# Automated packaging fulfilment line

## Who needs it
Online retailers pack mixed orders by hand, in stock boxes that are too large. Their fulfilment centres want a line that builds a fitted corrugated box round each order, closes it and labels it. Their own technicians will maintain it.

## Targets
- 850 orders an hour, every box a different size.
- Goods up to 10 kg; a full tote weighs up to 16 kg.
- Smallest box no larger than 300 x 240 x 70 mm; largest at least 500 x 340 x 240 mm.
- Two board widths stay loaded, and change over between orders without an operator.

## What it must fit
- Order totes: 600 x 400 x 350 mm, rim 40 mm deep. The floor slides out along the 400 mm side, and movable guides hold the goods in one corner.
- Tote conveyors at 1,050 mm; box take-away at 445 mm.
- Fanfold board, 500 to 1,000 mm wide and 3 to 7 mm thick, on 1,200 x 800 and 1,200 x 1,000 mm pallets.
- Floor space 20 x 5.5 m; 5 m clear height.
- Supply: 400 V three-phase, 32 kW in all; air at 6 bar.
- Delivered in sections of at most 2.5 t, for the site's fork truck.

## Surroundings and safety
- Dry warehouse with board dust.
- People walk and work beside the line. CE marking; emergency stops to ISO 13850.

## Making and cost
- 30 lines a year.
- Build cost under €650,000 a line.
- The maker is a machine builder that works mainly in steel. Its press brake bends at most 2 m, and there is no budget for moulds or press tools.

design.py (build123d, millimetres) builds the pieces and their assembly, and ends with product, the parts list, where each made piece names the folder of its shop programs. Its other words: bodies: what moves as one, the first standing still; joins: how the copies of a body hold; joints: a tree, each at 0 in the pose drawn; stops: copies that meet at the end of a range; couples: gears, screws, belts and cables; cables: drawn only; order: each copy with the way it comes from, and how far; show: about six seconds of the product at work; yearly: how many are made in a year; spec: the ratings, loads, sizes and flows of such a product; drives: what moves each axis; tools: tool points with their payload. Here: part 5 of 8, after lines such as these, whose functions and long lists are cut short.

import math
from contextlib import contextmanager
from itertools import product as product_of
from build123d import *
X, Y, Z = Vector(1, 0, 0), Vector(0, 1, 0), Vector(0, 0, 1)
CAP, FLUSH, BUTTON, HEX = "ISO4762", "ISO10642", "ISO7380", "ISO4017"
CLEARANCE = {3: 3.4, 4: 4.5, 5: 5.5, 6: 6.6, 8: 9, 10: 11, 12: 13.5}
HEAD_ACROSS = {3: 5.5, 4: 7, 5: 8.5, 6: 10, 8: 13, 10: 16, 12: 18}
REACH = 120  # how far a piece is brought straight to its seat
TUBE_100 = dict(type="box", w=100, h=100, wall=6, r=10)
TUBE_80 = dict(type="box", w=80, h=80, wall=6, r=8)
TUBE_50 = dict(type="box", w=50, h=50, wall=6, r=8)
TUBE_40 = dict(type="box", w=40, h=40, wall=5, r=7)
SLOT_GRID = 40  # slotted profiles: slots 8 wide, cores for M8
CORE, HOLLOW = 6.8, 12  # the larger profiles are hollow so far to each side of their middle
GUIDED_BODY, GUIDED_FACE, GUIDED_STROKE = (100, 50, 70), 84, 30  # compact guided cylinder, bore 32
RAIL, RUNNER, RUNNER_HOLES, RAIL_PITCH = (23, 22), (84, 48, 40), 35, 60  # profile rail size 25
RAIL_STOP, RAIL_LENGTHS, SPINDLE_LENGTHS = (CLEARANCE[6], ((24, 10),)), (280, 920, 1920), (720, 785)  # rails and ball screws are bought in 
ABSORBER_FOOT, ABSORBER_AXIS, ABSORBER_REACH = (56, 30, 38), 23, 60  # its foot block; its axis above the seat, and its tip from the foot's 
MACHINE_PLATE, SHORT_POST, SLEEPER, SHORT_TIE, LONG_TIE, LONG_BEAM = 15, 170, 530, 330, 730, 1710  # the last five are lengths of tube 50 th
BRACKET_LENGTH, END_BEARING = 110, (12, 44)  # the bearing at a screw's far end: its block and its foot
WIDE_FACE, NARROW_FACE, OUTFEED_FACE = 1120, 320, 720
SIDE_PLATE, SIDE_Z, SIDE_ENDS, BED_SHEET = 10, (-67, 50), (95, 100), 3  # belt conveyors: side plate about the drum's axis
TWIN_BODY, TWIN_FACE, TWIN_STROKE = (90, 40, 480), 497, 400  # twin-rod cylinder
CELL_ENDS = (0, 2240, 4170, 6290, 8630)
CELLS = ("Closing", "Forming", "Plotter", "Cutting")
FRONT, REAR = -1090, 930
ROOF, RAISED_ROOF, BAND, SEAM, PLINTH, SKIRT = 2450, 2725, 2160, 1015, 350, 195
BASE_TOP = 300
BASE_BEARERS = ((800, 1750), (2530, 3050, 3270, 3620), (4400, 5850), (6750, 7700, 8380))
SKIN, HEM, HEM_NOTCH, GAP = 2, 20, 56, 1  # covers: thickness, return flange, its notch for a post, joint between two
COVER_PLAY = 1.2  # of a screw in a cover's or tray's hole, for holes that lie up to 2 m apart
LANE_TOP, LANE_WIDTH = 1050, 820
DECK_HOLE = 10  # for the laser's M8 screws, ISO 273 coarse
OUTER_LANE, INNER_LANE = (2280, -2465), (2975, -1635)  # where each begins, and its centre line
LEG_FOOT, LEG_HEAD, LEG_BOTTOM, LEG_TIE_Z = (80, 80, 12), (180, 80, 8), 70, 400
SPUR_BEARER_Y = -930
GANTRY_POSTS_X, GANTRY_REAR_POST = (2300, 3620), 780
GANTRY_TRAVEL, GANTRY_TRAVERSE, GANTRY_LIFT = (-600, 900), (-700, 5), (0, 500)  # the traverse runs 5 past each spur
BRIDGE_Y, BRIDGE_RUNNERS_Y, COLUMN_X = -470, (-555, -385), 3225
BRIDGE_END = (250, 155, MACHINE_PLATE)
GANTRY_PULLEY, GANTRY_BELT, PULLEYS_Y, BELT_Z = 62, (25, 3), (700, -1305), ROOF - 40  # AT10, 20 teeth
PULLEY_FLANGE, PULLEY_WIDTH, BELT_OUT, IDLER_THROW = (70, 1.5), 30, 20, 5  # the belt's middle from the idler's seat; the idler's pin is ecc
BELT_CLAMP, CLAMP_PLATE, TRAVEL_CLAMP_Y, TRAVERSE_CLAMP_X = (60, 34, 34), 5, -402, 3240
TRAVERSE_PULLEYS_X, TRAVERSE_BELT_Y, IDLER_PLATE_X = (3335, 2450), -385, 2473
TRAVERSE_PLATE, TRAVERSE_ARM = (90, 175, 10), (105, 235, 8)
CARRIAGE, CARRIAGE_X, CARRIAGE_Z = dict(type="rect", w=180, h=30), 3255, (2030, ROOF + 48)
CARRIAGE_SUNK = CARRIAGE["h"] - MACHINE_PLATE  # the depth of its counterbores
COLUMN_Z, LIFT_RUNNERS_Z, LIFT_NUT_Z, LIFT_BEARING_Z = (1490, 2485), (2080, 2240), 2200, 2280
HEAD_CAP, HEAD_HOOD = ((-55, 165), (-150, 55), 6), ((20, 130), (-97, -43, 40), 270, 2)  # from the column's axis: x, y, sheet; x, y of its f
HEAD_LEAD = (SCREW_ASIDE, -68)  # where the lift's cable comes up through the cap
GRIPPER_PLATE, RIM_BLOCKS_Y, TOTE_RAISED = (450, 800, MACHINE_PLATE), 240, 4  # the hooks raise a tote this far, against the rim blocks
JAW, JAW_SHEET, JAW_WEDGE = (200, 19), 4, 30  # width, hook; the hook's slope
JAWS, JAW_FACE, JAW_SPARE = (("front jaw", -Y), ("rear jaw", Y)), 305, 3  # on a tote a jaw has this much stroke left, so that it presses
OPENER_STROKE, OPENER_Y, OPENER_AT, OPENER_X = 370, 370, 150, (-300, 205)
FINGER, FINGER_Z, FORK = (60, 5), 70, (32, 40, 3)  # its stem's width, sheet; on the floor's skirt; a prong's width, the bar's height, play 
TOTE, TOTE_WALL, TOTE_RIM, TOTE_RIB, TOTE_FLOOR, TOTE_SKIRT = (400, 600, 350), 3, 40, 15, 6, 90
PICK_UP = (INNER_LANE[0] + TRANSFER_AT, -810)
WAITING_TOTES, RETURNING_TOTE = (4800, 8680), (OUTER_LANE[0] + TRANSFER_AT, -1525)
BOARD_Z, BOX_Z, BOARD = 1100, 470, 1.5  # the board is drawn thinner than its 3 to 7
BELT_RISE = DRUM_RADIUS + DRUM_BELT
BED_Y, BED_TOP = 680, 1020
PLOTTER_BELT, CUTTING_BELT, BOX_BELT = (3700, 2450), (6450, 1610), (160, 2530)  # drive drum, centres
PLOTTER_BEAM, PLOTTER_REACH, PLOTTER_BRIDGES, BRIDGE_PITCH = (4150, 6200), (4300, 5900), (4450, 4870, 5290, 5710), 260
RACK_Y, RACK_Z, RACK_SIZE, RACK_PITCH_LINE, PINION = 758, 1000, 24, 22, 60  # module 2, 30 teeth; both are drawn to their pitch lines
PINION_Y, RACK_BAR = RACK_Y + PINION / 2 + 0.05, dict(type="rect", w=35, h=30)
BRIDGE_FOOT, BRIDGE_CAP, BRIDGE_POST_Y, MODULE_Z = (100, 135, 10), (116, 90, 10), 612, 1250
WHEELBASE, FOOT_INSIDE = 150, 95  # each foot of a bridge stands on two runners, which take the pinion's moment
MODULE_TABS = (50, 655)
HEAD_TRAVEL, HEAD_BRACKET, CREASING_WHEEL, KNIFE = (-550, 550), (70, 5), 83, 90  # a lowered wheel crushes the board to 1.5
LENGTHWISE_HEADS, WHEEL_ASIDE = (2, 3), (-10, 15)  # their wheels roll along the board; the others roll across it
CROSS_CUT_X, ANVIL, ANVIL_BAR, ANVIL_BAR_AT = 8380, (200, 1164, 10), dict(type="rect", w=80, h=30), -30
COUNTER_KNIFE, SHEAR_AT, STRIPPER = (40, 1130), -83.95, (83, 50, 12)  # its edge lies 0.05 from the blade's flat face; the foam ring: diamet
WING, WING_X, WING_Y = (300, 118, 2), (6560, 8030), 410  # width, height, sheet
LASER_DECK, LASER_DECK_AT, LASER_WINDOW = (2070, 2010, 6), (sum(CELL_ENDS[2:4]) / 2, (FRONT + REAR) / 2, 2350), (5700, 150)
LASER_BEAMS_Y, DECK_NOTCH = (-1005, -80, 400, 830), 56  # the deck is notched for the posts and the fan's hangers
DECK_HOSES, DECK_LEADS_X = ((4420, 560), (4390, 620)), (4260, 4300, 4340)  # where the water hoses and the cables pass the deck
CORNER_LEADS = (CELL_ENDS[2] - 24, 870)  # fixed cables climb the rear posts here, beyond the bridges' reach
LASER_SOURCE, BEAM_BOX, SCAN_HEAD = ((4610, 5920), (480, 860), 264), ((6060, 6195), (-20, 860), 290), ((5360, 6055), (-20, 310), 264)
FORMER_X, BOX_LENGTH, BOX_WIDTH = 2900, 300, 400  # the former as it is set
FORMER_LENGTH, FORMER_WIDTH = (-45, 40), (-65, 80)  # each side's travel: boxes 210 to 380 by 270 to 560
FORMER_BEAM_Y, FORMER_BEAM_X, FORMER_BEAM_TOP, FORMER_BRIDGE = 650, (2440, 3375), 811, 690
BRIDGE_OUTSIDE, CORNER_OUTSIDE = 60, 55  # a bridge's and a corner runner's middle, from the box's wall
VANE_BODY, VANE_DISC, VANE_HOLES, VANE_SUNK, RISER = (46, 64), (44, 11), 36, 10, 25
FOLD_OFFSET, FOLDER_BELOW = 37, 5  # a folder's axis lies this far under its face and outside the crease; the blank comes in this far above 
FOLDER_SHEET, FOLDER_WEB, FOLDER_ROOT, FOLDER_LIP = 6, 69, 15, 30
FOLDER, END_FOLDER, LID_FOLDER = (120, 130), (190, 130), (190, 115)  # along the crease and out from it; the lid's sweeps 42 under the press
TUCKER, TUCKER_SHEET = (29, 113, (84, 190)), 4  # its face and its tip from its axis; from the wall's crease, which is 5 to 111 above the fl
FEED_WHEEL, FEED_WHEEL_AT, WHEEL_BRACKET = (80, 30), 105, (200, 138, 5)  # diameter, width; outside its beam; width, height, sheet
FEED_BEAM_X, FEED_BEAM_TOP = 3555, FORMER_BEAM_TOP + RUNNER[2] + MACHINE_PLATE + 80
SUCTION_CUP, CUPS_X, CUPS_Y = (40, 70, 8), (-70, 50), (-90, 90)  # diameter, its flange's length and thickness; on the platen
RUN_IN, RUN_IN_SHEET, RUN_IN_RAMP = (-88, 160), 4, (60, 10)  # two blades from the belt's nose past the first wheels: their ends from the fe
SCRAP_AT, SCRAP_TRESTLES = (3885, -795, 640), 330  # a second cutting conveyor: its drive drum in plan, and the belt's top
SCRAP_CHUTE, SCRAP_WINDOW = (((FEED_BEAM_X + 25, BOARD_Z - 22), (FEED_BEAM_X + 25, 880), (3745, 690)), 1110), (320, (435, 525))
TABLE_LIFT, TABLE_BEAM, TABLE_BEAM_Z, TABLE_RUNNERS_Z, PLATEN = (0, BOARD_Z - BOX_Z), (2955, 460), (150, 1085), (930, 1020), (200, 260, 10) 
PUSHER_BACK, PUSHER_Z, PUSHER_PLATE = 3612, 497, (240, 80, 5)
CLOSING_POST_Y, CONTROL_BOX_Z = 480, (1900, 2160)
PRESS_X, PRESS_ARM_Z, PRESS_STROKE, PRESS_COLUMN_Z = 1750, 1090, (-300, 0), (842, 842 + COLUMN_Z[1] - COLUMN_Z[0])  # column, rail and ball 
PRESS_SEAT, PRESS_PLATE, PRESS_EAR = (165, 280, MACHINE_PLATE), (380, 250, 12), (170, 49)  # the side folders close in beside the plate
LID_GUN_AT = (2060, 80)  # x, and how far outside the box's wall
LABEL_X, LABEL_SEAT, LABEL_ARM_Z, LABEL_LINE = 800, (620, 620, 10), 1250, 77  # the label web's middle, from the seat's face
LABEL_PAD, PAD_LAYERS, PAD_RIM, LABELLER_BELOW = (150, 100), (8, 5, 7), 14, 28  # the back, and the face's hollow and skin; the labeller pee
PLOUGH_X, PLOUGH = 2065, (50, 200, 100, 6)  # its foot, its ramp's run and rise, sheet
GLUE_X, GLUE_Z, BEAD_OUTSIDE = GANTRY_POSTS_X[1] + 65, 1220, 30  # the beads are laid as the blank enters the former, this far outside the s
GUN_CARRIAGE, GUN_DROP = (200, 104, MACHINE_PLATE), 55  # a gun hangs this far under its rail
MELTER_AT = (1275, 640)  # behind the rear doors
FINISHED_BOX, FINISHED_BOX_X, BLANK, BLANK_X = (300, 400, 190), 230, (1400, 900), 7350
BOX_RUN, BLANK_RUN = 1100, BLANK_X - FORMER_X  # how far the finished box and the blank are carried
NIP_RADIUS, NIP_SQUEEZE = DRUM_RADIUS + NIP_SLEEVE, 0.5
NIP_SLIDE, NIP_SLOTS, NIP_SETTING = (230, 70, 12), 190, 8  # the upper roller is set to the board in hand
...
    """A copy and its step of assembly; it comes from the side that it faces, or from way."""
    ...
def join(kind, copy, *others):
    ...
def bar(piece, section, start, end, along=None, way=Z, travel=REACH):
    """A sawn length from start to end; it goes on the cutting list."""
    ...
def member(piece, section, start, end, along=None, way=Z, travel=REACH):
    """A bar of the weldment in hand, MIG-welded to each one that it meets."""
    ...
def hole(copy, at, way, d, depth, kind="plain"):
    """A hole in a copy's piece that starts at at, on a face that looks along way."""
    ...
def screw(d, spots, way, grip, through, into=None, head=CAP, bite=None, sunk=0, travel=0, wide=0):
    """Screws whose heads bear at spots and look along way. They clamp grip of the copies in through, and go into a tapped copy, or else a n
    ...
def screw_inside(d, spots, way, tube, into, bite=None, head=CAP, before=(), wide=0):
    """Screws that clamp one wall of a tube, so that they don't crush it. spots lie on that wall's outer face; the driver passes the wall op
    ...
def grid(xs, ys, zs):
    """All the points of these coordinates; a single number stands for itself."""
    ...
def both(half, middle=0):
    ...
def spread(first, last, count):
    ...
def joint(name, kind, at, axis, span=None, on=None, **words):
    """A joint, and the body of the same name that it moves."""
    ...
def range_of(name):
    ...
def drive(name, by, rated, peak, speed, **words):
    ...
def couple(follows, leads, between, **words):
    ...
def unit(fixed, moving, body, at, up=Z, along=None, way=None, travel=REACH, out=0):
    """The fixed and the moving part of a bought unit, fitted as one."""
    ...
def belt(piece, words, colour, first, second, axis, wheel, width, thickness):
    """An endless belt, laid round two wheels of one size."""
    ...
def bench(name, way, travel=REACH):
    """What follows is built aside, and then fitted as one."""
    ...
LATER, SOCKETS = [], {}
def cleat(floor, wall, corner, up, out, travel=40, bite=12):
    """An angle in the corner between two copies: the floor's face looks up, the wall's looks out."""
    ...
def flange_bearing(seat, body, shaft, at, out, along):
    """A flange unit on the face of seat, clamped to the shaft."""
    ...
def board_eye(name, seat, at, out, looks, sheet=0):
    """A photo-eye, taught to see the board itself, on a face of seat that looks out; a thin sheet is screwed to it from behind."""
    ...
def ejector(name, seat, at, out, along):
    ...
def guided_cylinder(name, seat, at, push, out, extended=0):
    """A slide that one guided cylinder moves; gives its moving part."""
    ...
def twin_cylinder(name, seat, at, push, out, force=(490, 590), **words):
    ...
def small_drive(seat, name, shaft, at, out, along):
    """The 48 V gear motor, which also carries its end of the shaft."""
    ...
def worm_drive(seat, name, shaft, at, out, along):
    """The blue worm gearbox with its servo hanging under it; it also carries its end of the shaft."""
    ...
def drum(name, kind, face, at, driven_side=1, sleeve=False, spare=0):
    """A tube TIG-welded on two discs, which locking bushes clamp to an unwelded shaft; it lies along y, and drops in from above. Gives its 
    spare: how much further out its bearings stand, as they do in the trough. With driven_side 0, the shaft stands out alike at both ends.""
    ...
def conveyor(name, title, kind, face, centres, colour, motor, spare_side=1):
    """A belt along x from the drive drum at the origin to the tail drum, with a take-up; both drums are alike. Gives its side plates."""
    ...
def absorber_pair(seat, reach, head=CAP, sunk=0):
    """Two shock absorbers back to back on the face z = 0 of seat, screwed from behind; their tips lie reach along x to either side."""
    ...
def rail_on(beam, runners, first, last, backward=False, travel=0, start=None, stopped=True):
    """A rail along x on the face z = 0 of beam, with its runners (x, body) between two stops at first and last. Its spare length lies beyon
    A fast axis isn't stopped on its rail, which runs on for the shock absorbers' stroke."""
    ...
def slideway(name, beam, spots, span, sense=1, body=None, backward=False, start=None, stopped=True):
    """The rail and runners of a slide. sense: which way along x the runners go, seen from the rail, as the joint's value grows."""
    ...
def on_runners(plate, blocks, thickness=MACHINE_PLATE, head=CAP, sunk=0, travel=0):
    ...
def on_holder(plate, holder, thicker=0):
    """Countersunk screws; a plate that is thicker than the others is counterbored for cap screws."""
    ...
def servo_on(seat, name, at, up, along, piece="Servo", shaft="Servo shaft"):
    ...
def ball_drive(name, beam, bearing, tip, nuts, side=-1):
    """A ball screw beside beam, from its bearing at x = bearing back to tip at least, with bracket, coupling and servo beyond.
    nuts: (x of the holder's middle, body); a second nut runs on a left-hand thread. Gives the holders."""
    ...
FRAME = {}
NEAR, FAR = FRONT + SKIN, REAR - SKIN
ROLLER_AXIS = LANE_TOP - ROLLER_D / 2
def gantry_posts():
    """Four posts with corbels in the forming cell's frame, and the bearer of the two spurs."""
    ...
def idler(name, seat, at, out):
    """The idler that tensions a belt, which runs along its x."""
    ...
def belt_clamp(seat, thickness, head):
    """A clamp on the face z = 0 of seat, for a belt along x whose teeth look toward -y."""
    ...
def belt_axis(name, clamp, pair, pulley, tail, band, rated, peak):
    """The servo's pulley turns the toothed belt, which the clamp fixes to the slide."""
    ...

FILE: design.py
def gantry_bridge(runners, x0, x1):
    """The bridge between the runners' faces x0 and x1, with the traverse; gives the travel's belt clamp and its shock absorbers."""
    middle, y, run = ROOF - 80, sum(BRIDGE_RUNNERS_Y) / 2, (GANTRY_PULLEY + GANTRY_BELT[1]) / 2
    absorbers = []
    with bench("gantry bridge", Z, 250):
        beam = bar("Gantry bridge", SLOTTED_80_160, (x0 + MACHINE_PLATE, BRIDGE_Y, middle), (x1 - MACHINE_PLATE, BRIDGE_Y, middle))
        ends = [put("Bridge end", (x, y, middle + 2.5), out, Z.cross(out)) for x, out in ((x0 + MACHINE_PLATE, -X), (x1 - MACHINE_PLATE, X))]
        for end, x, out in zip(ends, (x0, x1), (-X, X)):
            screw(8, grid(x, both(20, BRIDGE_Y), (middle + 20, middle + 60)), out, MACHINE_PLATE, [end], beam, FLUSH, bite=15)
            with station((x, y, BELT_Z), out, Y):
                absorbers += absorber_pair(end, BRIDGE_END[0] / 2, FLUSH)
    for end, blocks in zip(ends, runners):
        on_runners(end, blocks, head=FLUSH)
    with station((x1, TRAVEL_CLAMP_Y, BELT_Z + run), X, Y):
        clamp = belt_clamp(ends[1], MACHINE_PLATE, FLUSH)
    name, front = "gantry traverse", BRIDGE_Y - 40
    joint(name, "slide", (CARRIAGE_X, front, middle), X, GANTRY_TRAVERSE, after={"gantry lift": 450})
    blocks = []
    for z in both(40, middle):
        with station((0, front, z), -Y, X):
            blocks += slideway(name, beam, both(45, CARRIAGE_X), GANTRY_TRAVERSE, stopped=False)
    seats = []
    for piece, x, thickness in zip(("Traverse motor plate", "Traverse idler plate"), (TRAVERSE_PULLEYS_X[0], IDLER_PLATE_X), (TRAVERSE_PLATE[2], 8)):
        seats.append(put(piece, (x, TRAVERSE_BELT_Y, ROOF)))
        screw(8, grid(both(25, x), BRIDGE_Y, ROOF + thickness), Z, thickness, seats[-1:], beam)
    at = (TRAVERSE_PULLEYS_X[0], TRAVERSE_BELT_Y, ROOF)
    joint(f"{name} pulley", "hinge", at, Z)
    pair = servo_on(seats[0], f"{name} pulley", at, -Z, X, "Geared servo", "Geared shaft")
    SOCKETS[name] = pair[0]
    z = CARRIAGE_Z[1] - BELT_OUT
    pulley = put("Drive pulley", (*at[:2], z - PULLEY_WIDTH / 2), body=f"{name} pulley")
    tail = idler(f"{name} idler", seats[1], (TRAVERSE_PULLEYS_X[1], TRAVERSE_BELT_Y, ROOF + 8), Z)
    with riding(name):
        seat = front - RUNNER[2]
        with bench("gantry carriage", -Y):
            carriage = bar("Gantry carriage", CARRIAGE, *grid(CARRIAGE_X, seat - CARRIAGE["h"] / 2, CARRIAGE_Z))
            with station((CARRIAGE_X, seat, middle), Y, X):
                tips = absorber_pair(carriage, x1 - MACHINE_PLATE - GANTRY_TRAVERSE[1] - CARRIAGE_X, sunk=CARRIAGE_SUNK)
        STOPS.extend({"joint": name, "at": end, "between": meeting} for end, *meeting in zip(GANTRY_TRAVERSE, tips, ends))
        on_runners(carriage, blocks, sunk=CARRIAGE_SUNK)
        back = seat - MACHINE_PLATE
        with bench("traverse arm", Z):
            arm = put("Traverse arm", (TRAVERSE_CLAMP_X, back + TRAVERSE_ARM[1] / 2, CARRIAGE_Z[1]))
            with station((TRAVERSE_CLAMP_X, TRAVERSE_BELT_Y + run, CARRIAGE_Z[1]), -Z, -X):
                grip = belt_clamp(arm, TRAVERSE_ARM[2], CAP)
        screw(6, grid(spread(*both(45, TRAVERSE_CLAMP_X), 4), back + MACHINE_PLATE / 2, CARRIAGE_Z[1] + TRAVERSE_ARM[2]), Z, TRAVERSE_ARM[2], [arm], carriage, bite=12)
        gantry_column(carriage, seat - CARRIAGE["h"] - RUNNER[2])
    band = belt("Traverse belt", "toothed belt 25 AT10, steel cord", "white rubber", *((x, TRAVERSE_BELT_Y, z) for x in TRAVERSE_PULLEYS_X), Z, GANTRY_PULLEY, *GANTRY_BELT)
    belt_axis(name, grip, pair, pulley, tail, band, 345, 1050)
    return clamp, absorbers


def upright_slide(name, seat, at, zs, runners_z, nut_z, bearing_z, span, sunk=0):
    """A slotted column whose rail, at at in plan, runs in blocks on seat to its +y side; its ball screw and servo ride with it."""
    carrier, (x, y) = body_of(seat), at
    joint(name, "slide", (x, y, runners_z[0]), Z, span)
    with bench(f"{name} column", -Y, 60), station((x, y, 0), Y, Z):
        with riding(name):
            column = bar("Gantry column", SLOTTED_80, (zs[0], 0, -40), (zs[1], 0, -40))
        blocks = slideway(name, column, runners_z, span, -1, carrier, start=zs[0] + RAIL_STOP[1][0][0])
        holder, = ball_drive(name, column, bearing_z, nut_z - span[1] - 40, [(nut_z, carrier)], 1)
    on_runners(seat, blocks, sunk=sunk)
    on_holder(seat, holder, sunk)
    return column

def gantry_column(carriage, face):
    """The lift, and the gripper with its rim blocks and its jaws' cylinders, which check valves keep shut if the air is dumped. The gripper is."""
    name = "gantry lift"
    column = upright_slide(name, carriage, (COLUMN_X, face), COLUMN_Z, LIFT_RUNNERS_Z, LIFT_NUT_Z, LIFT_BEARING_Z, GANTRY_LIFT, CARRIAGE_SUNK)
    with riding(name), station((COLUMN_X, face - 40, COLUMN_Z[1])):
        with bench("gantry head", -Y, 160):
            cap = FRAME["head cap"] = put("Head cap")
            join("weld", put("Head hood", way=-Z), cap)
            grommet(cap, (*HEAD_LEAD, HEAD_CAP[2]), Z)
        screw(8, grid(both(20), both(20), HEAD_CAP[2]), Z, HEAD_CAP[2], [cap], column, bite=15)
    under = COLUMN_Z[0] - MACHINE_PLATE
    with riding(name), station((*PICK_UP, under)):
        with bench("gripper", -Z, 40):
            gripper = FRAME["gripper"] = put("Gripper plate")
            for jaw, out in JAWS:
                FRAME[jaw] = guided_cylinder(jaw, gripper, out * (JAW_FACE - GUIDED_FACE - JAW_SPARE), out, -Z, JAW_SPARE)
            for out, y in product_of((-X, X), both(RIM_BLOCKS_Y)):
                with station(out * (TOTE[0] / 2) + Y * y, Z, out):
                    pad = put("Rim block", (0, MACHINE_PLATE / 2, 0), -Y, X, way=-Z)
                    screw(6, grid(both(13, -2), 0, MACHINE_PLATE), Z, MACHINE_PLATE, [gripper], pad, bite=10)
        screw(8, grid(both(20, COLUMN_X - PICK_UP[0]), both(20, face - 40 - PICK_UP[1]), 0), -Z, MACHINE_PLATE, [gripper], column, FLUSH, bite=15)


def gripper_fingers():
    """Two hooks wedge the tote's rim against the rim blocks. Two forks come down over the ends of the floor's skirts, and pull both together."""
    name, pairs = "floor opener", []
    with riding("gantry lift"), station((*PICK_UP, COLUMN_Z[0] - MACHINE_PLATE)):
        for jaw, out in JAWS:
            hook = put("Jaw", out * JAW_FACE - Z * 2, Z, out.cross(Z), way=out, travel=25, body=jaw)
            onward(-Z * 80, -X * 320)
            screw(6, [out * (JAW_FACE + JAW_SHEET) + X * s - Z * 25 for s in both(19)], out, JAW_SHEET, [hook], FRAME[jaw], bite=9, travel=60)
        joint(name, "slide", (OPENER_AT, -OPENER_Y, -44), -X, (0, OPENER_STROKE), after={"gantry lift": 200})
        for piece, side in (("Opener finger", -1), ("Rear opener finger", 1)):
            y, clear = side * OPENER_Y, (Y * 300, -X * 200) * (side > 0)  # the rear parts come from under the bridge
            pairs.append(unit("Opener cylinder", "Opener slide", name, (0, y, 0), way=-Z, travel=60))
            onward(*clear)
            screw(6, grid(both(180), y, MACHINE_PLATE), Z, MACHINE_PLATE, [FRAME["gripper"]], pairs[-1][0], bite=10)
            onward(*clear)
            finger = put(piece, (OPENER_AT, y, -60), way=Y * side, travel=100, body=name)
            onward(*clear)
            screw(6, grid(both(20, OPENER_AT), y + 5 * side, -60 - FINGER[1]), -Z, FINGER[1], [finger], pairs[-1][1], bite=8)
    drive(name, pairs[0], 200, 240, 1000)  # both cylinders, at 2.5 bar
    SOCKETS[name], SOCKETS[name, 2] = (body for body, _ in pairs)


def tote(at, body="frame", floor_body=None, way=Z, travel=60, raised=0):
    with station((*at, LANE_TOP + raised)):
        parts = [lay(piece, body=body) for piece in ("Tote body", "Tote rim")] + [lay("Tote floor", body=floor_body or body)]
    step(parts, way, travel)
    return parts


def nearest(piece, at):
    return f"{piece}-{min(range(len(PLACES[piece])), key=lambda k: math.dist(point((0, 0, 300), PLACES[piece][k]), at)) + 1}"


def totes():
    """One tote hangs in the gripper, two ride the inner lane, and an empty one leaves by the return spur."""
    tote(PICK_UP, "gantry lift", "floor opener", -Y, 825, TOTE_RAISED)
    onward(Z * 60, -Y * 1500)
    gripper_fingers()
    waiting, arriving = WAITING_TOTES
    run = joint("arriving tote", "slide", (arriving, INNER_LANE[1], LANE_TOP), -X, (0, arriving - waiting - TOTE[0] - 100), loose=True)  # the rollers carry it
    tote((arriving, INNER_LANE[1]), run)
    for at, piece in (((waiting, INNER_LANE[1]), "Lane roller"), (RETURNING_TOTE, "Spur roller")):
        floor = tote(at)[-1]
        along = X if piece == "Lane roller" else Y
        join("rests", floor, *(nearest(piece, Vector(*at, ROLLER_AXIS) + along * s) for s in both(150)))


# ---------------------------------------------------------------- layout: cutting, forming and closing stations (inside the enclosure
SIDE_UNDER, BED_POST_TOP = BOARD_Z - BELT_RISE + SIDE_Z[0], BED_TOP - 80 - LEG_HEAD[2]
SCRAP_UNDER = SCRAP_AT[2] - BELT_RISE + SIDE_Z[0]
FIXED_ENDS, MOVING_ENDS = {}, {}  # of each axis's energy chain


def bed_trestle(x):
    posts = [member("Bed post", TUBE_80, (x, y, BASE_TOP), (x, y, BED_POST_TOP)) for y in both(BED_Y)]
    FRAME["trestle", x] = member("Bed cross", TUBE_80, (x, 40 - BED_Y, SIDE_UNDER - 40), (x, BED_Y - 40, SIDE_UNDER - 40))
    return posts


def sleeper(x):
    FRAME["trestle", x] = member("Sleeper", TUBE_50, *grid(x, both(SLEEPER / 2), BASE_TOP + 25))


def deck_cross(x):
    """A tube across a frame, just under the laser deck. Those of the two neighbouring cells close the ceiling up to the laser walls."""
    return member("Roof cross", TUBE_50, *grid(x, (NEAR + 50, FAR - 50), LASER_DECK_AT[2] - 25), way=-Z)


def laser_deck():
    """The deck is let down between the posts before the roof ring goes on, and stitch-welded to its tubes."""
    x0, x1 = CELL_ENDS[2:4]
    crosses = [deck_cross(x) for x in (x0 + 25, x1 - 25)]
    beams = [member("Laser beam", TUBE_50, *grid((x0 + 50, x1 - 50), y, LASER_DECK_AT[2] - 25), way=-Z) for y in LASER_BEAMS_Y]
    FRAME["laser deck"] = join("weld", put("Laser deck", LASER_DECK_AT, travel=RAISED_ROOF - LASER_DECK_AT[2]), *crosses, *beams)


def plotter_fittings():
    for x in BASE_BEARERS[2]:
        for post, y in zip(bed_trestle(x), both(BED_Y)):
            FRAME["bed cap", x, y > 0] = join("weld", put("Leg head plate", (x, y, BED_POST_TOP)), post)
    top = RAISED_ROOF - SKIN - 50
    FRAME["fan hangers"] = [member("Narrow conveyor tie", TUBE_50, *grid(x, NEAR + 25, (top - SHORT_TIE, top)), way=-Y) for x in both(FAN_SCREWS, FAN_AT[0])]
    (first, last), face = BASE_BEARERS[2], BED_Y + 40  # a tie behind the rear posts, with three arms for the chains' trays
    member("Tower cross", TUBE_50, *grid((first - 50, last + 50), face + 25, CHAIN_TRAYS_Z - 75), way=Y)
    for x in TRAY_ARMS_X:
        FRAME["tray arm", x] = member("Short post", TUBE_50, *grid(x, (face, face + SHORT_POST), CHAIN_TRAYS_Z - 25), way=Y)


def cutting_fittings():
    deck_cross(CELL_ENDS[3] + 25)
    for x in BASE_BEARERS[3][:2]:
        bed_trestle(x)
    for y in both(WING_Y):
        join("weld", put("Table wing", (WING_X[0], y, SIDE_UNDER)), *(FRAME["trestle", x] for x in BASE_BEARERS[3][:2]))
    top = BED_TOP + RUNNER[2]
    posts = [member("Cross cut post", TUBE_80, (CROSS_CUT_X, y, BASE_TOP), (CROSS_CUT_X, y, top)) for y in both(BED_Y)]
    member("Bed cross", TUBE_80, (CROSS_CUT_X, 40 - BED_Y, top - 40), (CROSS_CUT_X, BED_Y - 40, top - 40))
    FRAME["anvil bar"] = member("Anvil bar", ANVIL_BAR, *grid(CROSS_CUT_X + ANVIL_BAR_AT, both(560), top + 15))
    FRAME["cross cut caps"] = []
    for side, post in zip((-1, 1), posts):
        foot, cap = bridge_leg(CROSS_CUT_X, side)
        join("weld", foot, post)
        FRAME["cross cut caps"].append(cap)


def forming_fittings():
    deck_cross(CELL_ENDS[2] - 25)
    gantry_posts()
    FRAME["glue beam"] = member("Feed beam", TUBE_50, *grid(GLUE_X, (SPUR_BEARER_Y, GANTRY_REAR_POST), GLUE_Z), way=X)
    FRAME["feed beam"] = member("Feed beam", TUBE_50, *grid(FEED_BEAM_X, (SPUR_BEARER_Y + 40, GANTRY_REAR_POST + 40), FEED_BEAM_TOP - 25))
    xs = BASE_BEARERS[1][-1], CELL_ENDS[2] - 50
    for y in both(SCRAP_TRESTLES):
        for x in (xs[0] + 25, xs[1] - 25):
            member("Short post", TUBE_50, (x, y, BASE_TOP), (x, y, SCRAP_UNDER - 50))
        FRAME["scrap trestle", y] = member("Sleeper", TUBE_50, *grid((xs[1] - SLEEPER, xs[1]), y, SCRAP_UNDER - 25), Z)
    sleeper(BASE_BEARERS[1][0])
    top = FORMER_BEAM_TOP - 80 - LEG_HEAD[2]
    for x, y in product_of(BASE_BEARERS[1][:3:2], both(FORMER_BEAM_Y)):
        post = member("Former post", TUBE_80, (x, y, BASE_TOP), (x, y, top))
        FRAME["former cap", x, y > 0] = join("weld", put("Leg head plate", (x, y, top)), post)
    FRAME["table post"] = member("Former post", TUBE_80, *grid(TABLE_BEAM[0] + 80, TABLE_BEAM[1], (BASE_TOP, top)))
    for x in BASE_BEARERS[1][2:]:
        member("Outfeed leg", TUBE_40, (x, 0, BASE_TOP), (x, 0, PUSHER_Z - 50))
    FRAME["pusher beam"] = member("Sleeper", TUBE_50, *grid(both(SLEEPER / 2, PUSHER_BACK - 185), 0, PUSHER_Z - 25))


def closing_fittings():
    """Two posts with arms carry the main control box and the press; a third carries the labeller."""
    z, heights = CONTROL_BOX_Z[0] - 25, (BASE_TOP, CONTROL_BOX_Z[0])
    for x in (LABEL_X, PRESS_X):
        sleeper(x)
        FRAME["closing post", x] = member("Closing post", TUBE_80, *grid(x, CLOSING_POST_Y, heights))
        FRAME["box arms", x] = [member("Narrow conveyor tie", TUBE_50, *grid(x, [CLOSING_POST_Y + side * s for s in (40, 40 + SHORT_TIE)], z), X * side) for side in (-1, 1)]
    member("Infeed rail", TUBE_50, *grid((LABEL_X + 40, PRESS_X - 40), CLOSING_POST_Y, z))
    face = 80 + PRESS_SEAT[2]
    arm = member("Press arm", TUBE_80, *grid(PRESS_X + 8, (face, CLOSING_POST_Y - 40), PRESS_ARM_Z))
    FRAME["Press"] = join("weld", put("Press seat", (PRESS_X, face, PRESS_ARM_Z), -Y, X), arm)
    face = -LABEL_LINE - LABEL_SEAT[2]
    root = face - CUT_LIST["Press arm"][1]
    member("Closing post", TUBE_80, *grid(LABEL_X, root - 40, heights))
    arm = member("Press arm", TUBE_80, *grid(LABEL_X, (root, face), LABEL_ARM_Z))
    FRAME["Label"] = join("weld", put("Label seat", (LABEL_X - 240, face, LABEL_ARM_Z), Y, X), arm)
    FRAME["melter beam"] = member("Melter beam", TUBE_100, (LABEL_X + 50, MELTER_AT[1], BASE_TOP - 50), (PRESS_X - 50, MELTER_AT[1], BASE_TOP - 50))


FITTINGS = dict(zip(CELLS, (closing_fittings, forming_fittings, plotter_fittings, cutting_fittings)))


def belt_on_trestles(name, title, kind, face, sizes, top, colour, trestles, *way_in, spare_side=1):
    with station((sizes[0], 0, top - BELT_RISE)):
        with bench(f"{name} conveyor", Z, 40):
            sides = conveyor(name, title, kind, face, sizes[1], colour, worm_drive, spare_side)
        onward(*way_in)
    for x, (side, plate) in product_of(trestles, zip((-1, 1), sides)):
        foot = Vector(x, side * (face / 2 + 5 + SIDE_PLATE), top - BELT_RISE + SIDE_Z[0])
        if top == BOX_Z:
            cleat(FRAME["trestle", x], plate, foot, Z, Y * side, 170, 6)
        else:
            screw_inside(6, [foot - Y * (side * SIDE_PLATE / 2)], -Z, FRAME["trestle", x], plate, 9)


def bridge_leg(x, side):
    z, y = BED_TOP + RUNNER[2], side * BRIDGE_POST_Y
    foot = put("Bridge foot", (x, side * BED_Y, z + BRIDGE_FOOT[2] * (side < 0)), Z * side, X, way=Z)  # the front one is turned over
    post = join("weld", bar("Short post", TUBE_50, (x, y, z + BRIDGE_FOOT[2]), (x, y, MODULE_Z - BRIDGE_CAP[2])), foot)
    return foot, join("weld", put("Bridge cap", (x, y + side * 20, MODULE_Z - BRIDGE_CAP[2])), post)


def chain_end(seat, at, along=X, bite=None, sheet=0):
    """An energy chain's end bracket, screwed into seat, or through its thin sheet to nuts. A fixed end's x points to the chain's bend."""
    end, floor = put("Chain end", at, Z, along, travel=60), CHAIN_END[2]
    with about(end):
        screw(5, grid(0, both(CHAIN_SCREWS / 2), floor), Z, floor + sheet, [end, seat] if sheet else [end], None if sheet else seat, BUTTON, bite)
    return end


def tow_arm(name, seat, at, out, up, reach):
    """The arm that draws an axis's chain, on a face of seat that looks out; its shelf points along reach."""
    (_, height, lane, sheet), along = TOW_ARM, reach.cross(up)
    face = Vector(at) + out * sheet
    arm = put("Tow arm", at if reach == out else face, up, along, way=out, travel=40)
    screw(5, [face + along * s for s in both(TOW_SCREWS / 2)], out, sheet, [arm], seat, BUTTON, bite=10)
    with about(arm):
        MOVING_ENDS[name] = chain_end(arm, (0, lane, height), bite=sheet)


def bridge_trays(names):
    """Two trays side by side behind the rack. In each lie two chains that bend away from each other, each fixed at the middle of its bridge's travel.
    A tray rests on three arms, and is screwed to the two that its chains don't roll over.."""
    (_, _, lane, sheet), floor = TOW_ARM, CHAIN_TRAYS_Z + TRAY[3]
    for out, arms in ((-Y, TRAY_ARMS_X[1:]), (Y, TRAY_ARMS_X[:2])):
        y = CHAIN_TRAYS_Y + out.Y * (lane - sheet / 2)
        with bench(f"{'outer' if out == Y else 'inner'} chain tray", Y, 200):
            tray = put("Cable tray", (sum(BASE_BEARERS[2]) / 2, y, CHAIN_TRAYS_Z))
            for name, x, (side, bend) in zip(names, PLOTTER_BRIDGES, BRIDGE_CHAINS):
                if side == out:
                    FIXED_ENDS[name] = chain_end(tray, (x + sum(range_of(name)) / 2, y, floor), bend, sheet=TRAY[3])
        for x in arms:
            screw(5, [(x, CHAIN_TRAYS_Y + out.Y * TRAY_SCREWS / 2, floor)], Z, TRAY[3], [tray], FRAME["tray arm", x], BUTTON, travel=60, wide=5 + COVER_PLAY)


def tool_bridge(name, x, caps, tool, lengthwise=False):
    """A linear module across the board, whose slide lowers a tool wheel."""
    with station((x, 0, MODULE_Z)):
        joint(name, "slide", (-40, 0, 40), Y, HEAD_TRAVEL)
        parts = lay("Linear module"), lay("Module slide", body=name)
        step(parts, Z, 60)
        for cap, y in zip(caps, both(MODULE_TABS[1])):
            screw(8, grid(both(MODULE_TABS[0]), y, 10), Z, 10, parts[:1], cap, travel=350)
        drive(name, parts, 220, 650, 3000)
        SOCKETS[name] = parts[0]
        with riding(name):
            slide = guided_cylinder(f"{name} lift", parts[1], (-60, 0, 75), -Z, -X)
            tow_arm(name, parts[1], (HEAD_TOW[0], 0, HEAD_TOW[1]), X, Z, X)
        FIXED_ENDS[name] = chain_end(parts[0], (HEAD_TOW[0] + TOW_ARM[2], sum(HEAD_TRAVEL) / 2, 80 + TRAY[3]), -Y, bite=10)
        back, aside = WHEEL_ASIDE if lengthwise else (0, 0)
        with riding(f"{name} lift"), station((back - 85, aside, 75 - GUIDED_FACE), Z, Y if lengthwise else X):
            bracket, z = put("Head bracket", way=-Z, travel=20), -HEAD_BRACKET[1]
            screw(6, grid(both(19, -aside), back, z) if lengthwise else grid(0, both(19), z), -Z, HEAD_BRACKET[1], [bracket], slide, bite=7)
            joint(f"{name} wheel", "hinge", (0, 0, -68), X)
            pin, _ = unit("Wheel pin", tool, f"{name} wheel", (25, 0, -68), -X, travel=60)
            if tool == "Circular knife":
                ORDER[-1]["put"].append(lay("Stripper ring", (25, 0, -68), -X, body=f"{name} wheel"))
            screw(8, [(30, 0, -68)], X, HEAD_BRACKET[1], [bracket], pin)


def cutting_cell():
    belt_on_trestles("cutting belt", "Cutting", "Narrow", NARROW_FACE, CUTTING_BELT, BOARD_Z, "#4f9a68 rubber", BASE_BEARERS[3][:2], Z * 860)
    anvil = put("Anvil", (CROSS_CUT_X, 0, BOARD_Z - ANVIL[2]))
    screw(6, grid(CROSS_CUT_X - 10, (-500, 0, 500), BOARD_Z), Z, ANVIL[2], [anvil], FRAME["anvil bar"], FLUSH)
    counter = put("Counter knife", (CROSS_CUT_X + SHEAR_AT, 0, BOARD_Z - ANVIL[2]))
    screw(6, grid(CROSS_CUT_X - 57, spread(-480, 480, 4), BOARD_Z), Z, ANVIL[2], [counter], FRAME["anvil bar"], FLUSH)
    tool_bridge("cross cut", CROSS_CUT_X, FRAME["cross cut caps"], "Circular knife")
    at = (BLANK_X, 0, BOARD_Z)
    put("Board blank", at, body=joint("fed blank", "slide", at, -X, (0, BLANK_RUN), loose=True))  # the belts carry it by friction


def plotter_buffer(beam):
    """A shock absorber on a riser beyond the rail's end, which a bridge's foot meets; its screws bear inside the beam's hollow."""
    wall, xs = SLOT_GRID - HOLLOW, both(VANE_HOLES / 2)
    riser, absorber = put("Actuator riser", along=Y), put("Shock absorber", (-ABSORBER_REACH, 0, RISER))
    for spot in grid(xs, 0, -2 * SLOT_GRID):
        hole(beam, spot, -Z, HEAD_ACROSS[6] + 2, wall)
    screw(6, grid(xs, 0, -wall), -Z, wall + RISER, [beam, riser], absorber, bite=7, travel=REACH)
    onward(-X * 70)


def plotter_rails(names):
    """Two extruded beams, set level and parallel on the welded frame. The rear one carries the rack too, so that the mesh doesn't wander."""
    runners, (first, last), feet = [], PLOTTER_REACH, (0, WHEELBASE)
    for y in both(BED_Y):  # the shims under the beams are left off
        beam = bar("Bed beam", SLOTTED_80, *grid(PLOTTER_BEAM, y, BED_TOP - 40), way=Y * math.copysign(1, y))
        for x in BASE_BEARERS[2]:
            screw(8, grid(both(65, x), y, BED_POST_TOP), -Z, LEG_HEAD[2], [FRAME["bed cap", x, y > 0]], beam, bite=12)
        with station((0, y, BED_TOP)):
            spots = [(x + foot, name) for x, name in zip(PLOTTER_BRIDGES, names) for foot in feet]
            runners.append(rail_on(beam, spots, first - RUNNER[0] // 2, last + feet[-1] + RUNNER[0] // 2, travel=200, start=(sum(PLOTTER_BEAM) - RAIL_LENGTHS[-1]) // 2, stopped=False)[0])
        for x, out in zip(PLOTTER_BEAM, (-X, X)):
            with station(Vector(x, y, BED_TOP) - out * (VANE_BODY[1] / 2), Z, out):
                plotter_buffer(beam)
    width, z = RACK_BAR["w"], RACK_Z - RACK_BAR["h"] / 2
    ledge = bar("Rack beam", RACK_BAR, *grid(both(BRIDGE_PITCH / 4 + (last - first) / 2, (first + last) / 2), BED_Y + 40 + width / 2, z))
    screw(8, grid(spread(first + 200, last - 140, 4), BED_Y + 40 + width, z), Y, width, [ledge], beam)
    rack = put("Rack", (first - 50, RACK_Y, RACK_Z))
    screw(6, grid(spread(first, last, 5), RACK_Y - 13, RACK_Z + RACK_SIZE - 8), Z, RACK_SIZE - 8, [rack], ledge, bite=9, sunk=8)
    return runners, rack


def plotter_cell():
    belt_on_trestles("plotter belt", "Plotter", "Wide", WIDE_FACE, PLOTTER_BELT, BOARD_Z, "stainless steel", BASE_BEARERS[2], X * 120, Z * 860, spare_side=0)
    names, count = [f"bridge {k + 1}" for k in range(len(PLOTTER_BRIDGES))], len(PLOTTER_BRIDGES)
    for k, (name, x) in enumerate(zip(names, PLOTTER_BRIDGES)):  # the ranges overlap: the controller keeps the bridges a pitch apart
        joint(name, "slide", (x, BED_Y, BED_TOP), X, (PLOTTER_REACH[0] + k * BRIDGE_PITCH - x, PLOTTER_REACH[1] - (count - 1 - k) * BRIDGE_PITCH - x))
    bridge_trays(names)
    runners, rack = plotter_rails(names)
    for name, x, k in zip(names, PLOTTER_BRIDGES, range(count)):
        with riding(name):
            legs, (tray, _) = [], BRIDGE_CHAINS[k]
            for side, blocks in zip((-1, 1), runners):
                with bench(f"{name} leg {side}", Z, 50 if side > 0 else 600):
                    legs.append(bridge_leg(x, side))
                    if side > 0:
                        tow_arm(name, legs[-1][0], (x, FOOT_EDGE, TOW_Z), Y, -Z, tray)
                if side > 0:  # the tow arm passes between the rack and the door rail
                    onward(-tray * 35, Z * 550)
                on_runners(legs[-1][0], [runner for runner in blocks if body_of(runner) == name], BRIDGE_FOOT[2], travel=40)
            at = Vector(x, PINION_Y, BED_TOP + RUNNER[2] + BRIDGE_FOOT[2])
            spin = joint(f"{name} pinion", "hinge", at, Z)
            pair = servo_on(legs[1][0], spin, at, Z, X, "Geared servo", "Geared shaft")
            pinion = join("clamp", put("Pinion", (x, at.Y, RACK_Z), way=-Z, travel=45, body=spin), pair[1])
            onward(-X * 100)
            couple(spin, name, (pinion, rack), ratio=round(360 / (math.pi * PINION), 4), unit=True)
            drive(name, pair, 365, 1100, 1900)
            SOCKETS[name] = pair[0]
            tool_bridge(f"head {k + 1}", x, [cap for _, cap in legs], "Creasing wheel", k + 1 in LENGTHWISE_HEADS)
    z = LASER_DECK_AT[2] + LASER_DECK[2]
    for piece, (xs, ys, _) in (("Laser source", LASER_SOURCE), ("Scan head", SCAN_HEAD)):
        FRAME[piece] = put(piece, (xs[0], ys[0], z), travel=400)
    for piece, (xs, ys, _) in (("Laser source", LASER_SOURCE), ("Scan head", SCAN_HEAD), ("Laser source", BEAM_BOX)):
        screw(8, grid((xs[0] + 40, xs[1] - 40), sum(ys) / 2 + 100, LASER_DECK_AT[2]), -Z, LASER_DECK[2], [FRAME["laser deck"]], FRAME[piece], travel=150, wide=DECK_HOLE)
    for x, y in (*DECK_HOSES, *product_of(DECK_LEADS_X, CORNER_LEADS[1:])):  # the hoses fill theirs; light that passes beside a cable ends on the steel band
        grommet(FRAME["laser deck"], (x, y, z), Z)


def vane_unit(name, seat, at, axis, out, risers=()):
    """A vane actuator on a face of seat that looks out; its disc is at at, and looks along axis. Gives the disc."""
    length, across = VANE_BODY
    pair = unit("Vane actuator", "Vane output", name, at, axis, out, way=out, travel=70)
    middle = at - axis * (VANE_DISC[1] + length / 2) + out * (across / 2 - VANE_SUNK)
    screw(6, [middle + out.cross(axis) * s for s in both(VANE_HOLES / 2)], out, across - VANE_SUNK + RISER * len(risers), [pair[0], *risers], seat, bite=6, sunk=VANE_SUNK)
    drive(name, pair, 10, 12, 300)
    SOCKETS[name] = pair[0]
    return pair[1]


def fold_unit(name, piece, seat, out):
    """A folder and its actuator; a seat that looks along z lies a riser lower. The crease runs along x at the origin, and the panel to be folded lies toward +y."""
    at = Vector(0, FOLD_OFFSET, -FOLD_OFFSET)
    risers = [put("Actuator riser", at - Vector(VANE_DISC[1] + VANE_BODY[0] / 2, 0, VANE_BODY[1] / 2 + RISER), travel=40)] if out.Z > 0 else []
    disc = vane_unit(joint(name, "hinge", at, X, (0, 90)), seat, at, X, out, risers)
    folder = put(piece, way=X, travel=20, body=name)
    screw(5, [at + X * FOLDER_SHEET + Y * s for s in both(14)], X, FOLDER_SHEET, [folder], disc, BUTTON, bite=10)
    if piece != "Lid folder":
        onward(Y * 200)
    return folder


def tuck_unit(name, folder):
    """The tucker that rides on a wall's folder, and turns the wall's corner flap against the next wall."""
    at = Vector(-VANE_BODY[1] / 2, FOLDER[1], -FOLD_OFFSET)
    disc = vane_unit(joint(name, "hinge", at, Y, (0, 90)), folder, at, -Y, -X)
    tucker = put("Tucker", at, way=Z, travel=60, body=name)
    screw(5, [at - Y * TUCKER_SHEET + Z * s for s in both(14)], -Y, TUCKER_SHEET, [tucker], disc, BUTTON, bite=6)


def former():
    """Two bridges close in along x; on each, two corners close in along y. Every corner folds a wall and tucks a corner."""
    beams = []
    for y in both(FORMER_BEAM_Y):
        beams.append(bar("Former beam", SLOTTED_80, (FORMER_BEAM_X[0], y, FORMER_BEAM_TOP - 40), (FORMER_BEAM_X[1], y, FORMER_BEAM_TOP - 40)))
        for x in BASE_BEARERS[1][:3:2]:
            screw(8, grid(both(65, x), y, FORMER_BEAM_TOP - 80 - LEG_HEAD[2]), -Z, LEG_HEAD[2], [FRAME["former cap", x, y > 0]], beams[-1])
    out, names = BOX_LENGTH // 2 + BRIDGE_OUTSIDE, ("former length", "former length mirror")
    for name, sense in zip(names, (-1, 1)):
        joint(name, "slide", (FORMER_X + sense * out, -FORMER_BEAM_Y, FORMER_BEAM_TOP), X * sense, FORMER_LENGTH)
    runners = {}
    for beam, y in zip(beams, both(FORMER_BEAM_Y)):
        with station((FORMER_X, y, FORMER_BEAM_TOP), Z, -X):
            for name, sense in zip(names, (1, -1)):
                runners[name, y > 0] = slideway(name, beam, [sense * out], FORMER_LENGTH, sense)
            if y < 0:
                holders = ball_drive(names[0], beam, out + 120, -out - 70, list(zip((out, -out), names)), 1)
    for k, (name, holder, sense) in enumerate(zip(names, holders, (-1, 1))):
        with riding(name):
            shoes = []
            for y in both(FORMER_BEAM_Y):
                shoes.append(put("Bridge shoe", (FORMER_X + sense * out, y, FORMER_BEAM_TOP + RUNNER[2]), Z, X * (1 if y < 0 else -1)))
                on_runners(shoes[-1], runners[name, y > 0], head=FLUSH)
            on_holder(shoes[0], holder)
            with station((FORMER_X, 0, 0), Z, X * sense):
                former_bridge(k, out, shoes[::sense])

def former_bridge(k, out, shoes):
    under = FORMER_BEAM_TOP + RUNNER[2] + MACHINE_PLATE
    beam = bar("Former bridge", SLOTTED_80, (out, -FORMER_BRIDGE, under + 40), (out, FORMER_BRIDGE, under + 40))
    for shoe, side in zip(shoes, (-1, 1)):
        screw(8, grid(out, [side * (FORMER_BEAM_Y - s) for s in (65, 105)], under - MACHINE_PLATE), -Z, MACHINE_PLATE, [shoe], beam, travel=250)
    half, names = BOX_WIDTH // 2 + CORNER_OUTSIDE, (f"former width {k + 1}", f"former width {k + 1} mirror")
    runners = []
    with station((out, 0, under + 80), Z, Y):
        for name, sense in zip(names, (1, -1)):
            joint(name, "slide", (sense * half, 0, 0), X * sense, FORMER_WIDTH)
            runners.append(slideway(name, beam, [sense * half], FORMER_WIDTH, sense))
        holders = ball_drive(names[0], beam, half + 165, -half - 110, list(zip((half, -half), names)))
    with station((out, 0, under + 80)):
        feed_wheels(k + 1, beam)
    top = under + 80 + RUNNER[2] + MACHINE_PLATE
    for n, (name, blocks, holder, sense) in enumerate(zip(names, runners, holders, (1, -1))):
        with riding(name):
            plate = put("Corner plate", (out, sense * half, top - MACHINE_PLATE))
            on_runners(plate, blocks, head=FLUSH)
            on_holder(plate, holder)
            with station((BOX_LENGTH / 2, sense * BOX_WIDTH / 2, BOARD_Z - FOLDER_BELOW), Z, -Y if sense > 0 else -X):
                wall = f"wall folder {2 * k + n + 1}"
                folder = fold_unit(wall, "End folder" if sense > 0 else "Folder", plate, Z)
                with riding(wall):
                    tuck_unit(f"corner tucker {2 * k + n + 1}", folder)


def feed_wheels(k, beam, eyes=True):
    """Two driven wheels whose tops are level with the plotter belt, and a suction head that draws the blank down on their tyres without touching it.
    An eye beside each finds the blank's edge, so that the two square it and stop it with its creases on the folders. The first pair has run-in blades instead."""
    (width, height, sheet), x = WHEEL_BRACKET, FEED_WHEEL_AT
    with bench(f"feed wheels {k}", Z, 200):
        bracket = put("Wheel bracket")
        head = SOCKETS["suction head", k] = put("Suction head", (x, 0, sheet))
        screw(8, [(x, 0, 0)], -Z, sheet, [bracket], head)
        for n, out in enumerate((-Y, Y)):
            at = Vector(x, 0, BOARD_Z - FEED_WHEEL[0] / 2 - FEED_BEAM_TOP) + out * (width / 2 - sheet)
            name = joint(f"feed wheel {2 * k + n + 1}", "hinge", at, Y * -heading(Y)[1])
            pair = unit("Feed wheel axle", "Feed wheel", name, at, -out, way=Z)
            screw(8, [at + out * sheet], out, sheet, [bracket], pair[0], travel=40)
            drive(name, pair, 0.6, 1.5, 2000)
            SOCKETS[name] = pair[0]
            if eyes:
                board_eye(f"blank at {name}", bracket, Vector(x + 40, 0, height - 25) + out * (width / 2), out, Z)
            else:
                with station((0, out.Y * (width + RUN_IN_SHEET) / 2, BOARD_Z - FEED_BEAM_TOP)):
                    blade = put("Run-in blade", (0, RUN_IN_SHEET / 2, 0), -Y, X, way=out, travel=30)
                    screw(5, grid((15, 55), out.Y * RUN_IN_SHEET / 2, -50), out, RUN_IN_SHEET, [blade], bracket, BUTTON, bite=5)
    if not eyes:
        onward(Z * 220, X * 400)
    screw(8, grid(0, both(50), sheet), Z, sheet, [bracket], beam, bite=7)


def scrap_way():
    """The laser dices the trim to under 50. It drops behind the plotter belt's nose, and a cross belt takes it to the rear wall; the blank bridges the gap."""
    x, y, top = SCRAP_AT
    with station((x, y, top - BELT_RISE), Z, Y), bench("scrap conveyor", Z, 200):
        sides = conveyor("scrap belt", "Cutting", "Narrow", NARROW_FACE, CUTTING_BELT[1], "#4f9a68 rubber", small_drive, -1)
    onward(X * 30 - Y * 40, Z * 320, X * 75, Z * 680)
    for y, (plate, side) in product_of(both(SCRAP_TRESTLES), zip(sides, (1, -1))):
        screw_inside(6, [(x + side * (NARROW_FACE / 2 + 5 + SIDE_PLATE / 2), y, SCRAP_UNDER)], -Z, FRAME["scrap trestle", y], plate, 9)
    chute = put("Scrap chute", (FEED_BEAM_X + 25, 0, FEED_BEAM_TOP), way=X, travel=100)
    screw(5, grid(FEED_BEAM_X + 25 + CHUTE_SHEET, (-450, -150, 150, 450), FEED_BEAM_TOP - 25), X, CHUTE_SHEET, [chute], FRAME["feed beam"], BUTTON, travel=REACH)
    with station((FEED_BEAM_X, 0, FEED_BEAM_TOP), Z, -X):
        feed_wheels(0, FRAME["feed beam"], eyes=False)


def scrap_spout():
    x, z = SCRAP_AT[0], SCRAP_WINDOW[1][0]
    spout = put("Scrap spout", (x, REAR, z), way=Vector(0, 5, -4).normalized(), travel=150)
    screw(5, grid(both(120, x), REAR + CHUTE_SHEET, z - 25), Y, CHUTE_SHEET + SKIN, [spout, FRAME["Forming", "lower", True]], head=BUTTON)


def table_and_pusher():
    """The platen that lowers the box from the former to the box belt, and the pusher that moves it on."""
    name, (x, y), (low, high) = "table lift", TABLE_BEAM, TABLE_BEAM_Z
    joint(name, "slide", (x - 40, y, TABLE_RUNNERS_Z[0]), -Z, TABLE_LIFT)
    with bench("table slide", Z, 200):
        beam = bar("Former beam", SLOTTED_80, (x, y, high), (x, y, low), -Y)
        with station((x - 40, y, 0), -X, -Z):
            blocks = slideway(name, beam, sorted(-z for z in TABLE_RUNNERS_Z), TABLE_LIFT)
            holder, = ball_drive(name, beam, -320, -1040, [(-1000, name)])
        with riding(name):
            arm = put("Table arm", (x - 40 - RUNNER[2] - MACHINE_PLATE, 0, BOARD_Z - PLATEN[2]), X, Y, way=-X)
            on_runners(arm, blocks)
            on_holder(arm, holder)
            with bench("platen", Z), station((FORMER_X, 0, BOARD_Z - PLATEN[2])):  # its four cups hold the blank while it is folded, and the box on its way down
                platen = put("Platen")
                for at in map(Vector, grid(CUPS_X, CUPS_Y, 0)):
                    cup = put("Suction cup", at, way=-Z, travel=30)
                    screw(4, [at + Y * s - Z * SUCTION_CUP[2] for s in both(SUCTION_CUP[1] / 2 - 6)], -Z, SUCTION_CUP[2], [cup], platen, bite=8)
                ejector("platen vacuum", platen, (15, 0, 0), -Z, -Y)
            screw(6, grid(x - 40 - RUNNER[2] - MACHINE_PLATE / 2, both(30), BOARD_Z), Z, PLATEN[2], [platen], arm, FLUSH, bite=12)
    screw_inside(8, grid(x + 40, y, (380, 640)), X, FRAME["table post"], beam, 10)
    rods = twin_cylinder("pusher", FRAME["pusher beam"], (PUSHER_BACK, 0, PUSHER_Z), -X, Z, after={name: TABLE_LIFT[1]})
    face = (PUSHER_BACK - TWIN_FACE, 0, PUSHER_Z + TWIN_BODY[1] / 2)
    blade = put("Pusher plate", face, -X, -Y, travel=20, body="pusher")
    screw(6, grid(face[0] - PUSHER_PLATE[2], both(12), face[2]), -X, PUSHER_PLATE[2], [blade], rods, FLUSH, bite=12)


def width_slide(name):
    """A beam along x, on whose face z = 0 two runners close in on the box as the former's corners do. Gives the beam, and each runner's joint, place, blocks and nut holder."""
    half, names = BOX_WIDTH // 2 + CORNER_OUTSIDE, (name, f"{name} mirror")
    bearing, runners = half + 165, []
    beam = bar("Former beam", SLOTTED_80, *grid((bearing + BRACKET_LENGTH, -half - 150), 0, -40), Z)
    for body, sense in zip(names, (1, -1)):
        joint(body, "slide", (sense * half, 0, 0), X * sense, FORMER_WIDTH)
        runners.append(slideway(body, beam, [sense * half], FORMER_WIDTH, sense))
    holders = ball_drive(name, beam, bearing, -half - 110, list(zip((half, -half), names)), 1)
    return beam, list(zip(names, (half, -half), runners, holders))


def glue_heads():
    """Two guns follow the box's width, so that each bead lies on the corner flaps of every size."""
    with station((GLUE_X + 105, 0, GLUE_Z), X, Y):
        with bench("glue width slide", Y):
            beam, slides = width_slide("glue width")
        screw_inside(8, grid((-365, 85, 375), 0, -80), -Z, FRAME["glue beam"], beam, 10)
        onward(-Z * 100, Y * 1300)  # they come down through the bay's open roof, beside its rail
        for name, x, blocks, holder in slides:
            side = math.copysign(1, x)
            at = Vector(side * (BOX_WIDTH / 2 + BEAD_OUTSIDE), -GUN_DROP, RUNNER[2])
            with riding(name), bench(f"{name} gun", Z):
                carriage = put("Gun carriage", (x, 0, RUNNER[2]), Z, Y)
                gun = SOCKETS["corner gun", side] = put("Glue head", at + Z * MACHINE_PLATE, Z, -Y)
                screw(6, [at + X * s for s in both(12)], -Z, MACHINE_PLATE, [carriage], gun, bite=10)
            on_runners(carriage, blocks, head=FLUSH)
            on_holder(carriage, holder)


def lid_press():
    """The press comes down to the box's height before the box arrives. Its plough lays the lid down as the box runs in, two guns glue the walls,
    and three folders turn the lid's skirts down and press them."""
    z, top, lower = PRESS_ARM_Z, PRESS_COLUMN_Z[0], PRESS_COLUMN_Z[0] - COLUMN_Z[0]
    under, rear, face = top - PRESS_PLATE[2], PRESS_X + PRESS_PLATE[0] / 2 + 2, top + VANE_BODY[1] / 2 - FOLD_OFFSET
    column = upright_slide("lid press", FRAME["Press"], (PRESS_X, 40), PRESS_COLUMN_Z, (z - 98, z + 90), z, LIFT_BEARING_Z + lower, PRESS_STROKE)
    with riding("lid press"):
        platen = put("Press plate", (PRESS_X, 0, top), -Z)
        screw(8, grid(both(20, PRESS_X), both(20), under), -Z, PRESS_PLATE[2], [platen], column, FLUSH, bite=13)
        ear = PRESS_EAR[1] - PRESS_PLATE[1] / 2
        with station((rear, ear + 6, face), -Z, Y):
            fold_unit("lid flap", "Lid folder", platen, -Z)
        plough = put("Lid plough", (PLOUGH_X, 0, under), way=-Z)
        screw(6, grid(PLOUGH_X + 20, both(13, ear - PRESS_EAR[1] / 2), under - PLOUGH[3]), -Z, PLOUGH[3], [plough], platen, FLUSH)
        for name, carriage, side in lid_width(column):
            with riding(name):
                with station((rear - 10 - LID_FOLDER[0] * (side < 0), side * BOX_WIDTH / 2, face), -Z, X * -side):
                    fold_unit(f"{'rear' if side > 0 else 'front'} skirt", "Lid folder", carriage, Z)
                x, aside = LID_GUN_AT  # the jet runs along the side wall under the skirt, and round the corner onto the rear wall
                with station((x, side * (BOX_WIDTH / 2 + aside), top + VANE_BODY[1] + RISER), -Z, Vector(-1, -side).normalized()):
                    gun = SOCKETS["lid gun", side] = put("Glue head")
                    screw(6, grid(0, both(12), -MACHINE_PLATE), -Z, MACHINE_PLATE, [carriage], gun, bite=10)


def lid_width(column):
    """A beam on the press column, under which two carriages close in on the box. Gives each with its joint and its side."""
    back, carriages = PRESS_X - 40, []
    x, z = back - 40, PRESS_COLUMN_Z[0] + VANE_BODY[1] + RISER + MACHINE_PLATE + RUNNER[2]
    with bench("lid width slide", -X), station((x, 0, z), -Z, -Y):
        beam, slides = width_slide("lid width")
    screw(8, grid(back - 80, 0, (z + 10, z + 70)), -X, 80, [beam], column)
    for (name, along, blocks, holder), side in zip(slides, (-1, 1)):
        carriages.append((name, put("Lid carriage", (x, -along, z - RUNNER[2]), -Z, X, body=name), side))
        on_runners(carriages[-1][1], blocks, head=FLUSH)
        on_holder(carriages[-1][1], holder)
    return carriages


def labeller():
    """The labeller faces the rear doors. Its pad lies in line with the label web, and holds the label by vacuum."""
    face, (length, width), (back, _, _) = BOX_Z + 30 + TWIN_STROKE, LABEL_PAD, PAD_LAYERS
    rods = twin_cylinder("label pad", FRAME["Label"], (LABEL_X, -LABEL_LINE, face + TWIN_FACE), -Z, Y, (100, 120))  # at 1.2 bar, so that it doesn't crush the box
    with riding("label pad"), station((LABEL_X, 0, face), -Z, X):
        with bench("label pad", Z):
            pad = put("Label pad")
            ejector("label vacuum", pad, (0, -10, 0), -Z, -X)
            screw(4, grid(both((length - PAD_RIM) / 2), both((width - PAD_RIM) / 2), 0), -Z, back, [pad], put("Pad face", (0, 0, back)), bite=8)
        screw(6, grid(both(12), LABEL_LINE - TWIN_BODY[1] / 2, back), Z, back, [pad], rods, FLUSH)
    with station((LABEL_X - length / 2 - 10, -LABEL_LINE, face - LABELLER_BELOW), Y, -X):
        parts = lay("Labeller"), lay("Label reel", (150, 480, 25))
        step(parts, Z)
        screw(8, grid((60, 300), (120, 560), -LABEL_SEAT[2]), -Z, LABEL_SEAT[2], [FRAME["Label"]], parts[0])


def closing_cell():
    screw(6, grid(both(282, MELTER_AT[0]), MELTER_AT[1], BASE_TOP + 8), Z, 8, [put("Glue melter", (*MELTER_AT, BASE_TOP))], FRAME["melter beam"])
    belt_on_trestles("box belt", "Box", "Narrow", NARROW_FACE, BOX_BELT, BOX_Z, "#4f9a68 rubber", (LABEL_X, PRESS_X), Z * 210)
    lid_press()
    labeller()
    for name, x in (("box at the labeller", LABEL_X), ("box at the press", PRESS_X)):
        board_eye(name, FRAME["closing post", x], (x + 40, CLOSING_POST_Y, BOX_Z + 30), X, -Y)
    at = (FINISHED_BOX_X, 0, BOX_Z)
    put("Finished box", at, travel=20, body=joint("leaving box", "slide", at, -X, (0, BOX_RUN), loose=True))  # the belts carry it by friction


# ---------------------------------------------------------------- layout: fanfold towers, board feeds, outfeed and fume duct
def nip(name, sides, inside, x, z):
    """Two lagged rollers that pinch the board at height z; the lower one is driven from the front."""
    y, spare = inside + SIDE_PLATE, inside - INFEED_INSIDE
    lower, _ = drum(name, "Wide", WIDE_FACE, (x, 0, z - NIP_RADIUS), -1, True, spare)
    high, thickness = z + BOARD + NIP_RADIUS - NIP_SQUEEZE, NIP_SLIDE[2]
    upper, _ = drum(f"{name} idler", "Wide", WIDE_FACE, (x, 0, high), 1, True, spare)
    worm_drive(sides[0], name, lower, (x, -y, z - NIP_RADIUS), -Y, X)
    flange_bearing(sides[1], name, lower, (x, y, z - NIP_RADIUS), Y, X)
    for side, plate in zip((-1, 1), sides):
        slide = put("Nip slide", (x, side * y, high), Y * side, X)
        screw(8, grid(both(NIP_SLOTS / 2, x), side * (y + thickness), high), Y * side, thickness, [], plate, bite=8)
        flange_bearing(slide, f"{name} idler", upper, (x, side * (y + thickness), high), Y * side, X)


def nip_sides(piece, inside, at):
    return [put(piece, (at[0], y, at[1]), -Y, X, way=Z) for y in (-inside, inside + SIDE_PLATE)]


def cross_bar(holders, x, z, way=Z, travel=REACH):
    """A tube that is welded between two side plates, posts or rails."""
    piece, half = ("Trough bar", INFEED_INSIDE) if holders[0].startswith("Infeed side") else ("Chute bar", TROUGH_INSIDE)
    return join("weld", bar(piece, TUBE_40, *grid(x, both(half), z), way=way, travel=travel), *holders)


def nip_guard(name, sides, x, z):
    """Bars on both sides of a nip, since the feeds also run backward; an eye on the last finds the web's edge."""
    bars = []
    for at, level in product_of((x + NIP_GUARD, x - NIP_GUARD), (z + NIP_GUARD_SLOT[0] - 20, z + NIP_GUARD_SLOT[1] + 20)):
        bars.append(cross_bar(sides, at, level))
    LATER.append(lambda: board_eye(f"web at the {name}", bars[-1], (at - 20, 0, level), -X, -Z))
    return bars


def slope(sizes):
    """What follows is laid out on a sheet that runs along x from its first end to its second."""
    (x0, z0), (x1, z1), *_ = sizes
    run = Vector(x1 - x0, 0, z1 - z0).normalized()
    return station((x0, 0, z0), Y.cross(run), run)


def sheet_bar(sizes, s, holders, way=Z, travel=REACH):
    """A tube under a sheet, s from its first end, or back from its second."""
    s %= round(math.dist(*sizes[:2]))
    with slope(sizes):
        return cross_bar(holders, s, -20, way, travel), s


def sheet_screws(sheets, tube, s, aside=None):
    """Two screws into a bar, outside the widest web; they come in from over the sheet's middle, or from aside."""
    grip = CHUTE_SHEET * len(sheets)
    for sheet, spot in product_of(sheets, grid(s, both(SHEET_SCREWS), grip + 0.5)):
        hole(sheet, spot, Z, CLEARANCE[5], grip + 1)
    screw(5, grid(s, both(SHEET_SCREWS), grip), Z, grip, [], tube, BUTTON, bite=6, travel=40)
    onward(aside or X * (REACH if s < 100 else -REACH))
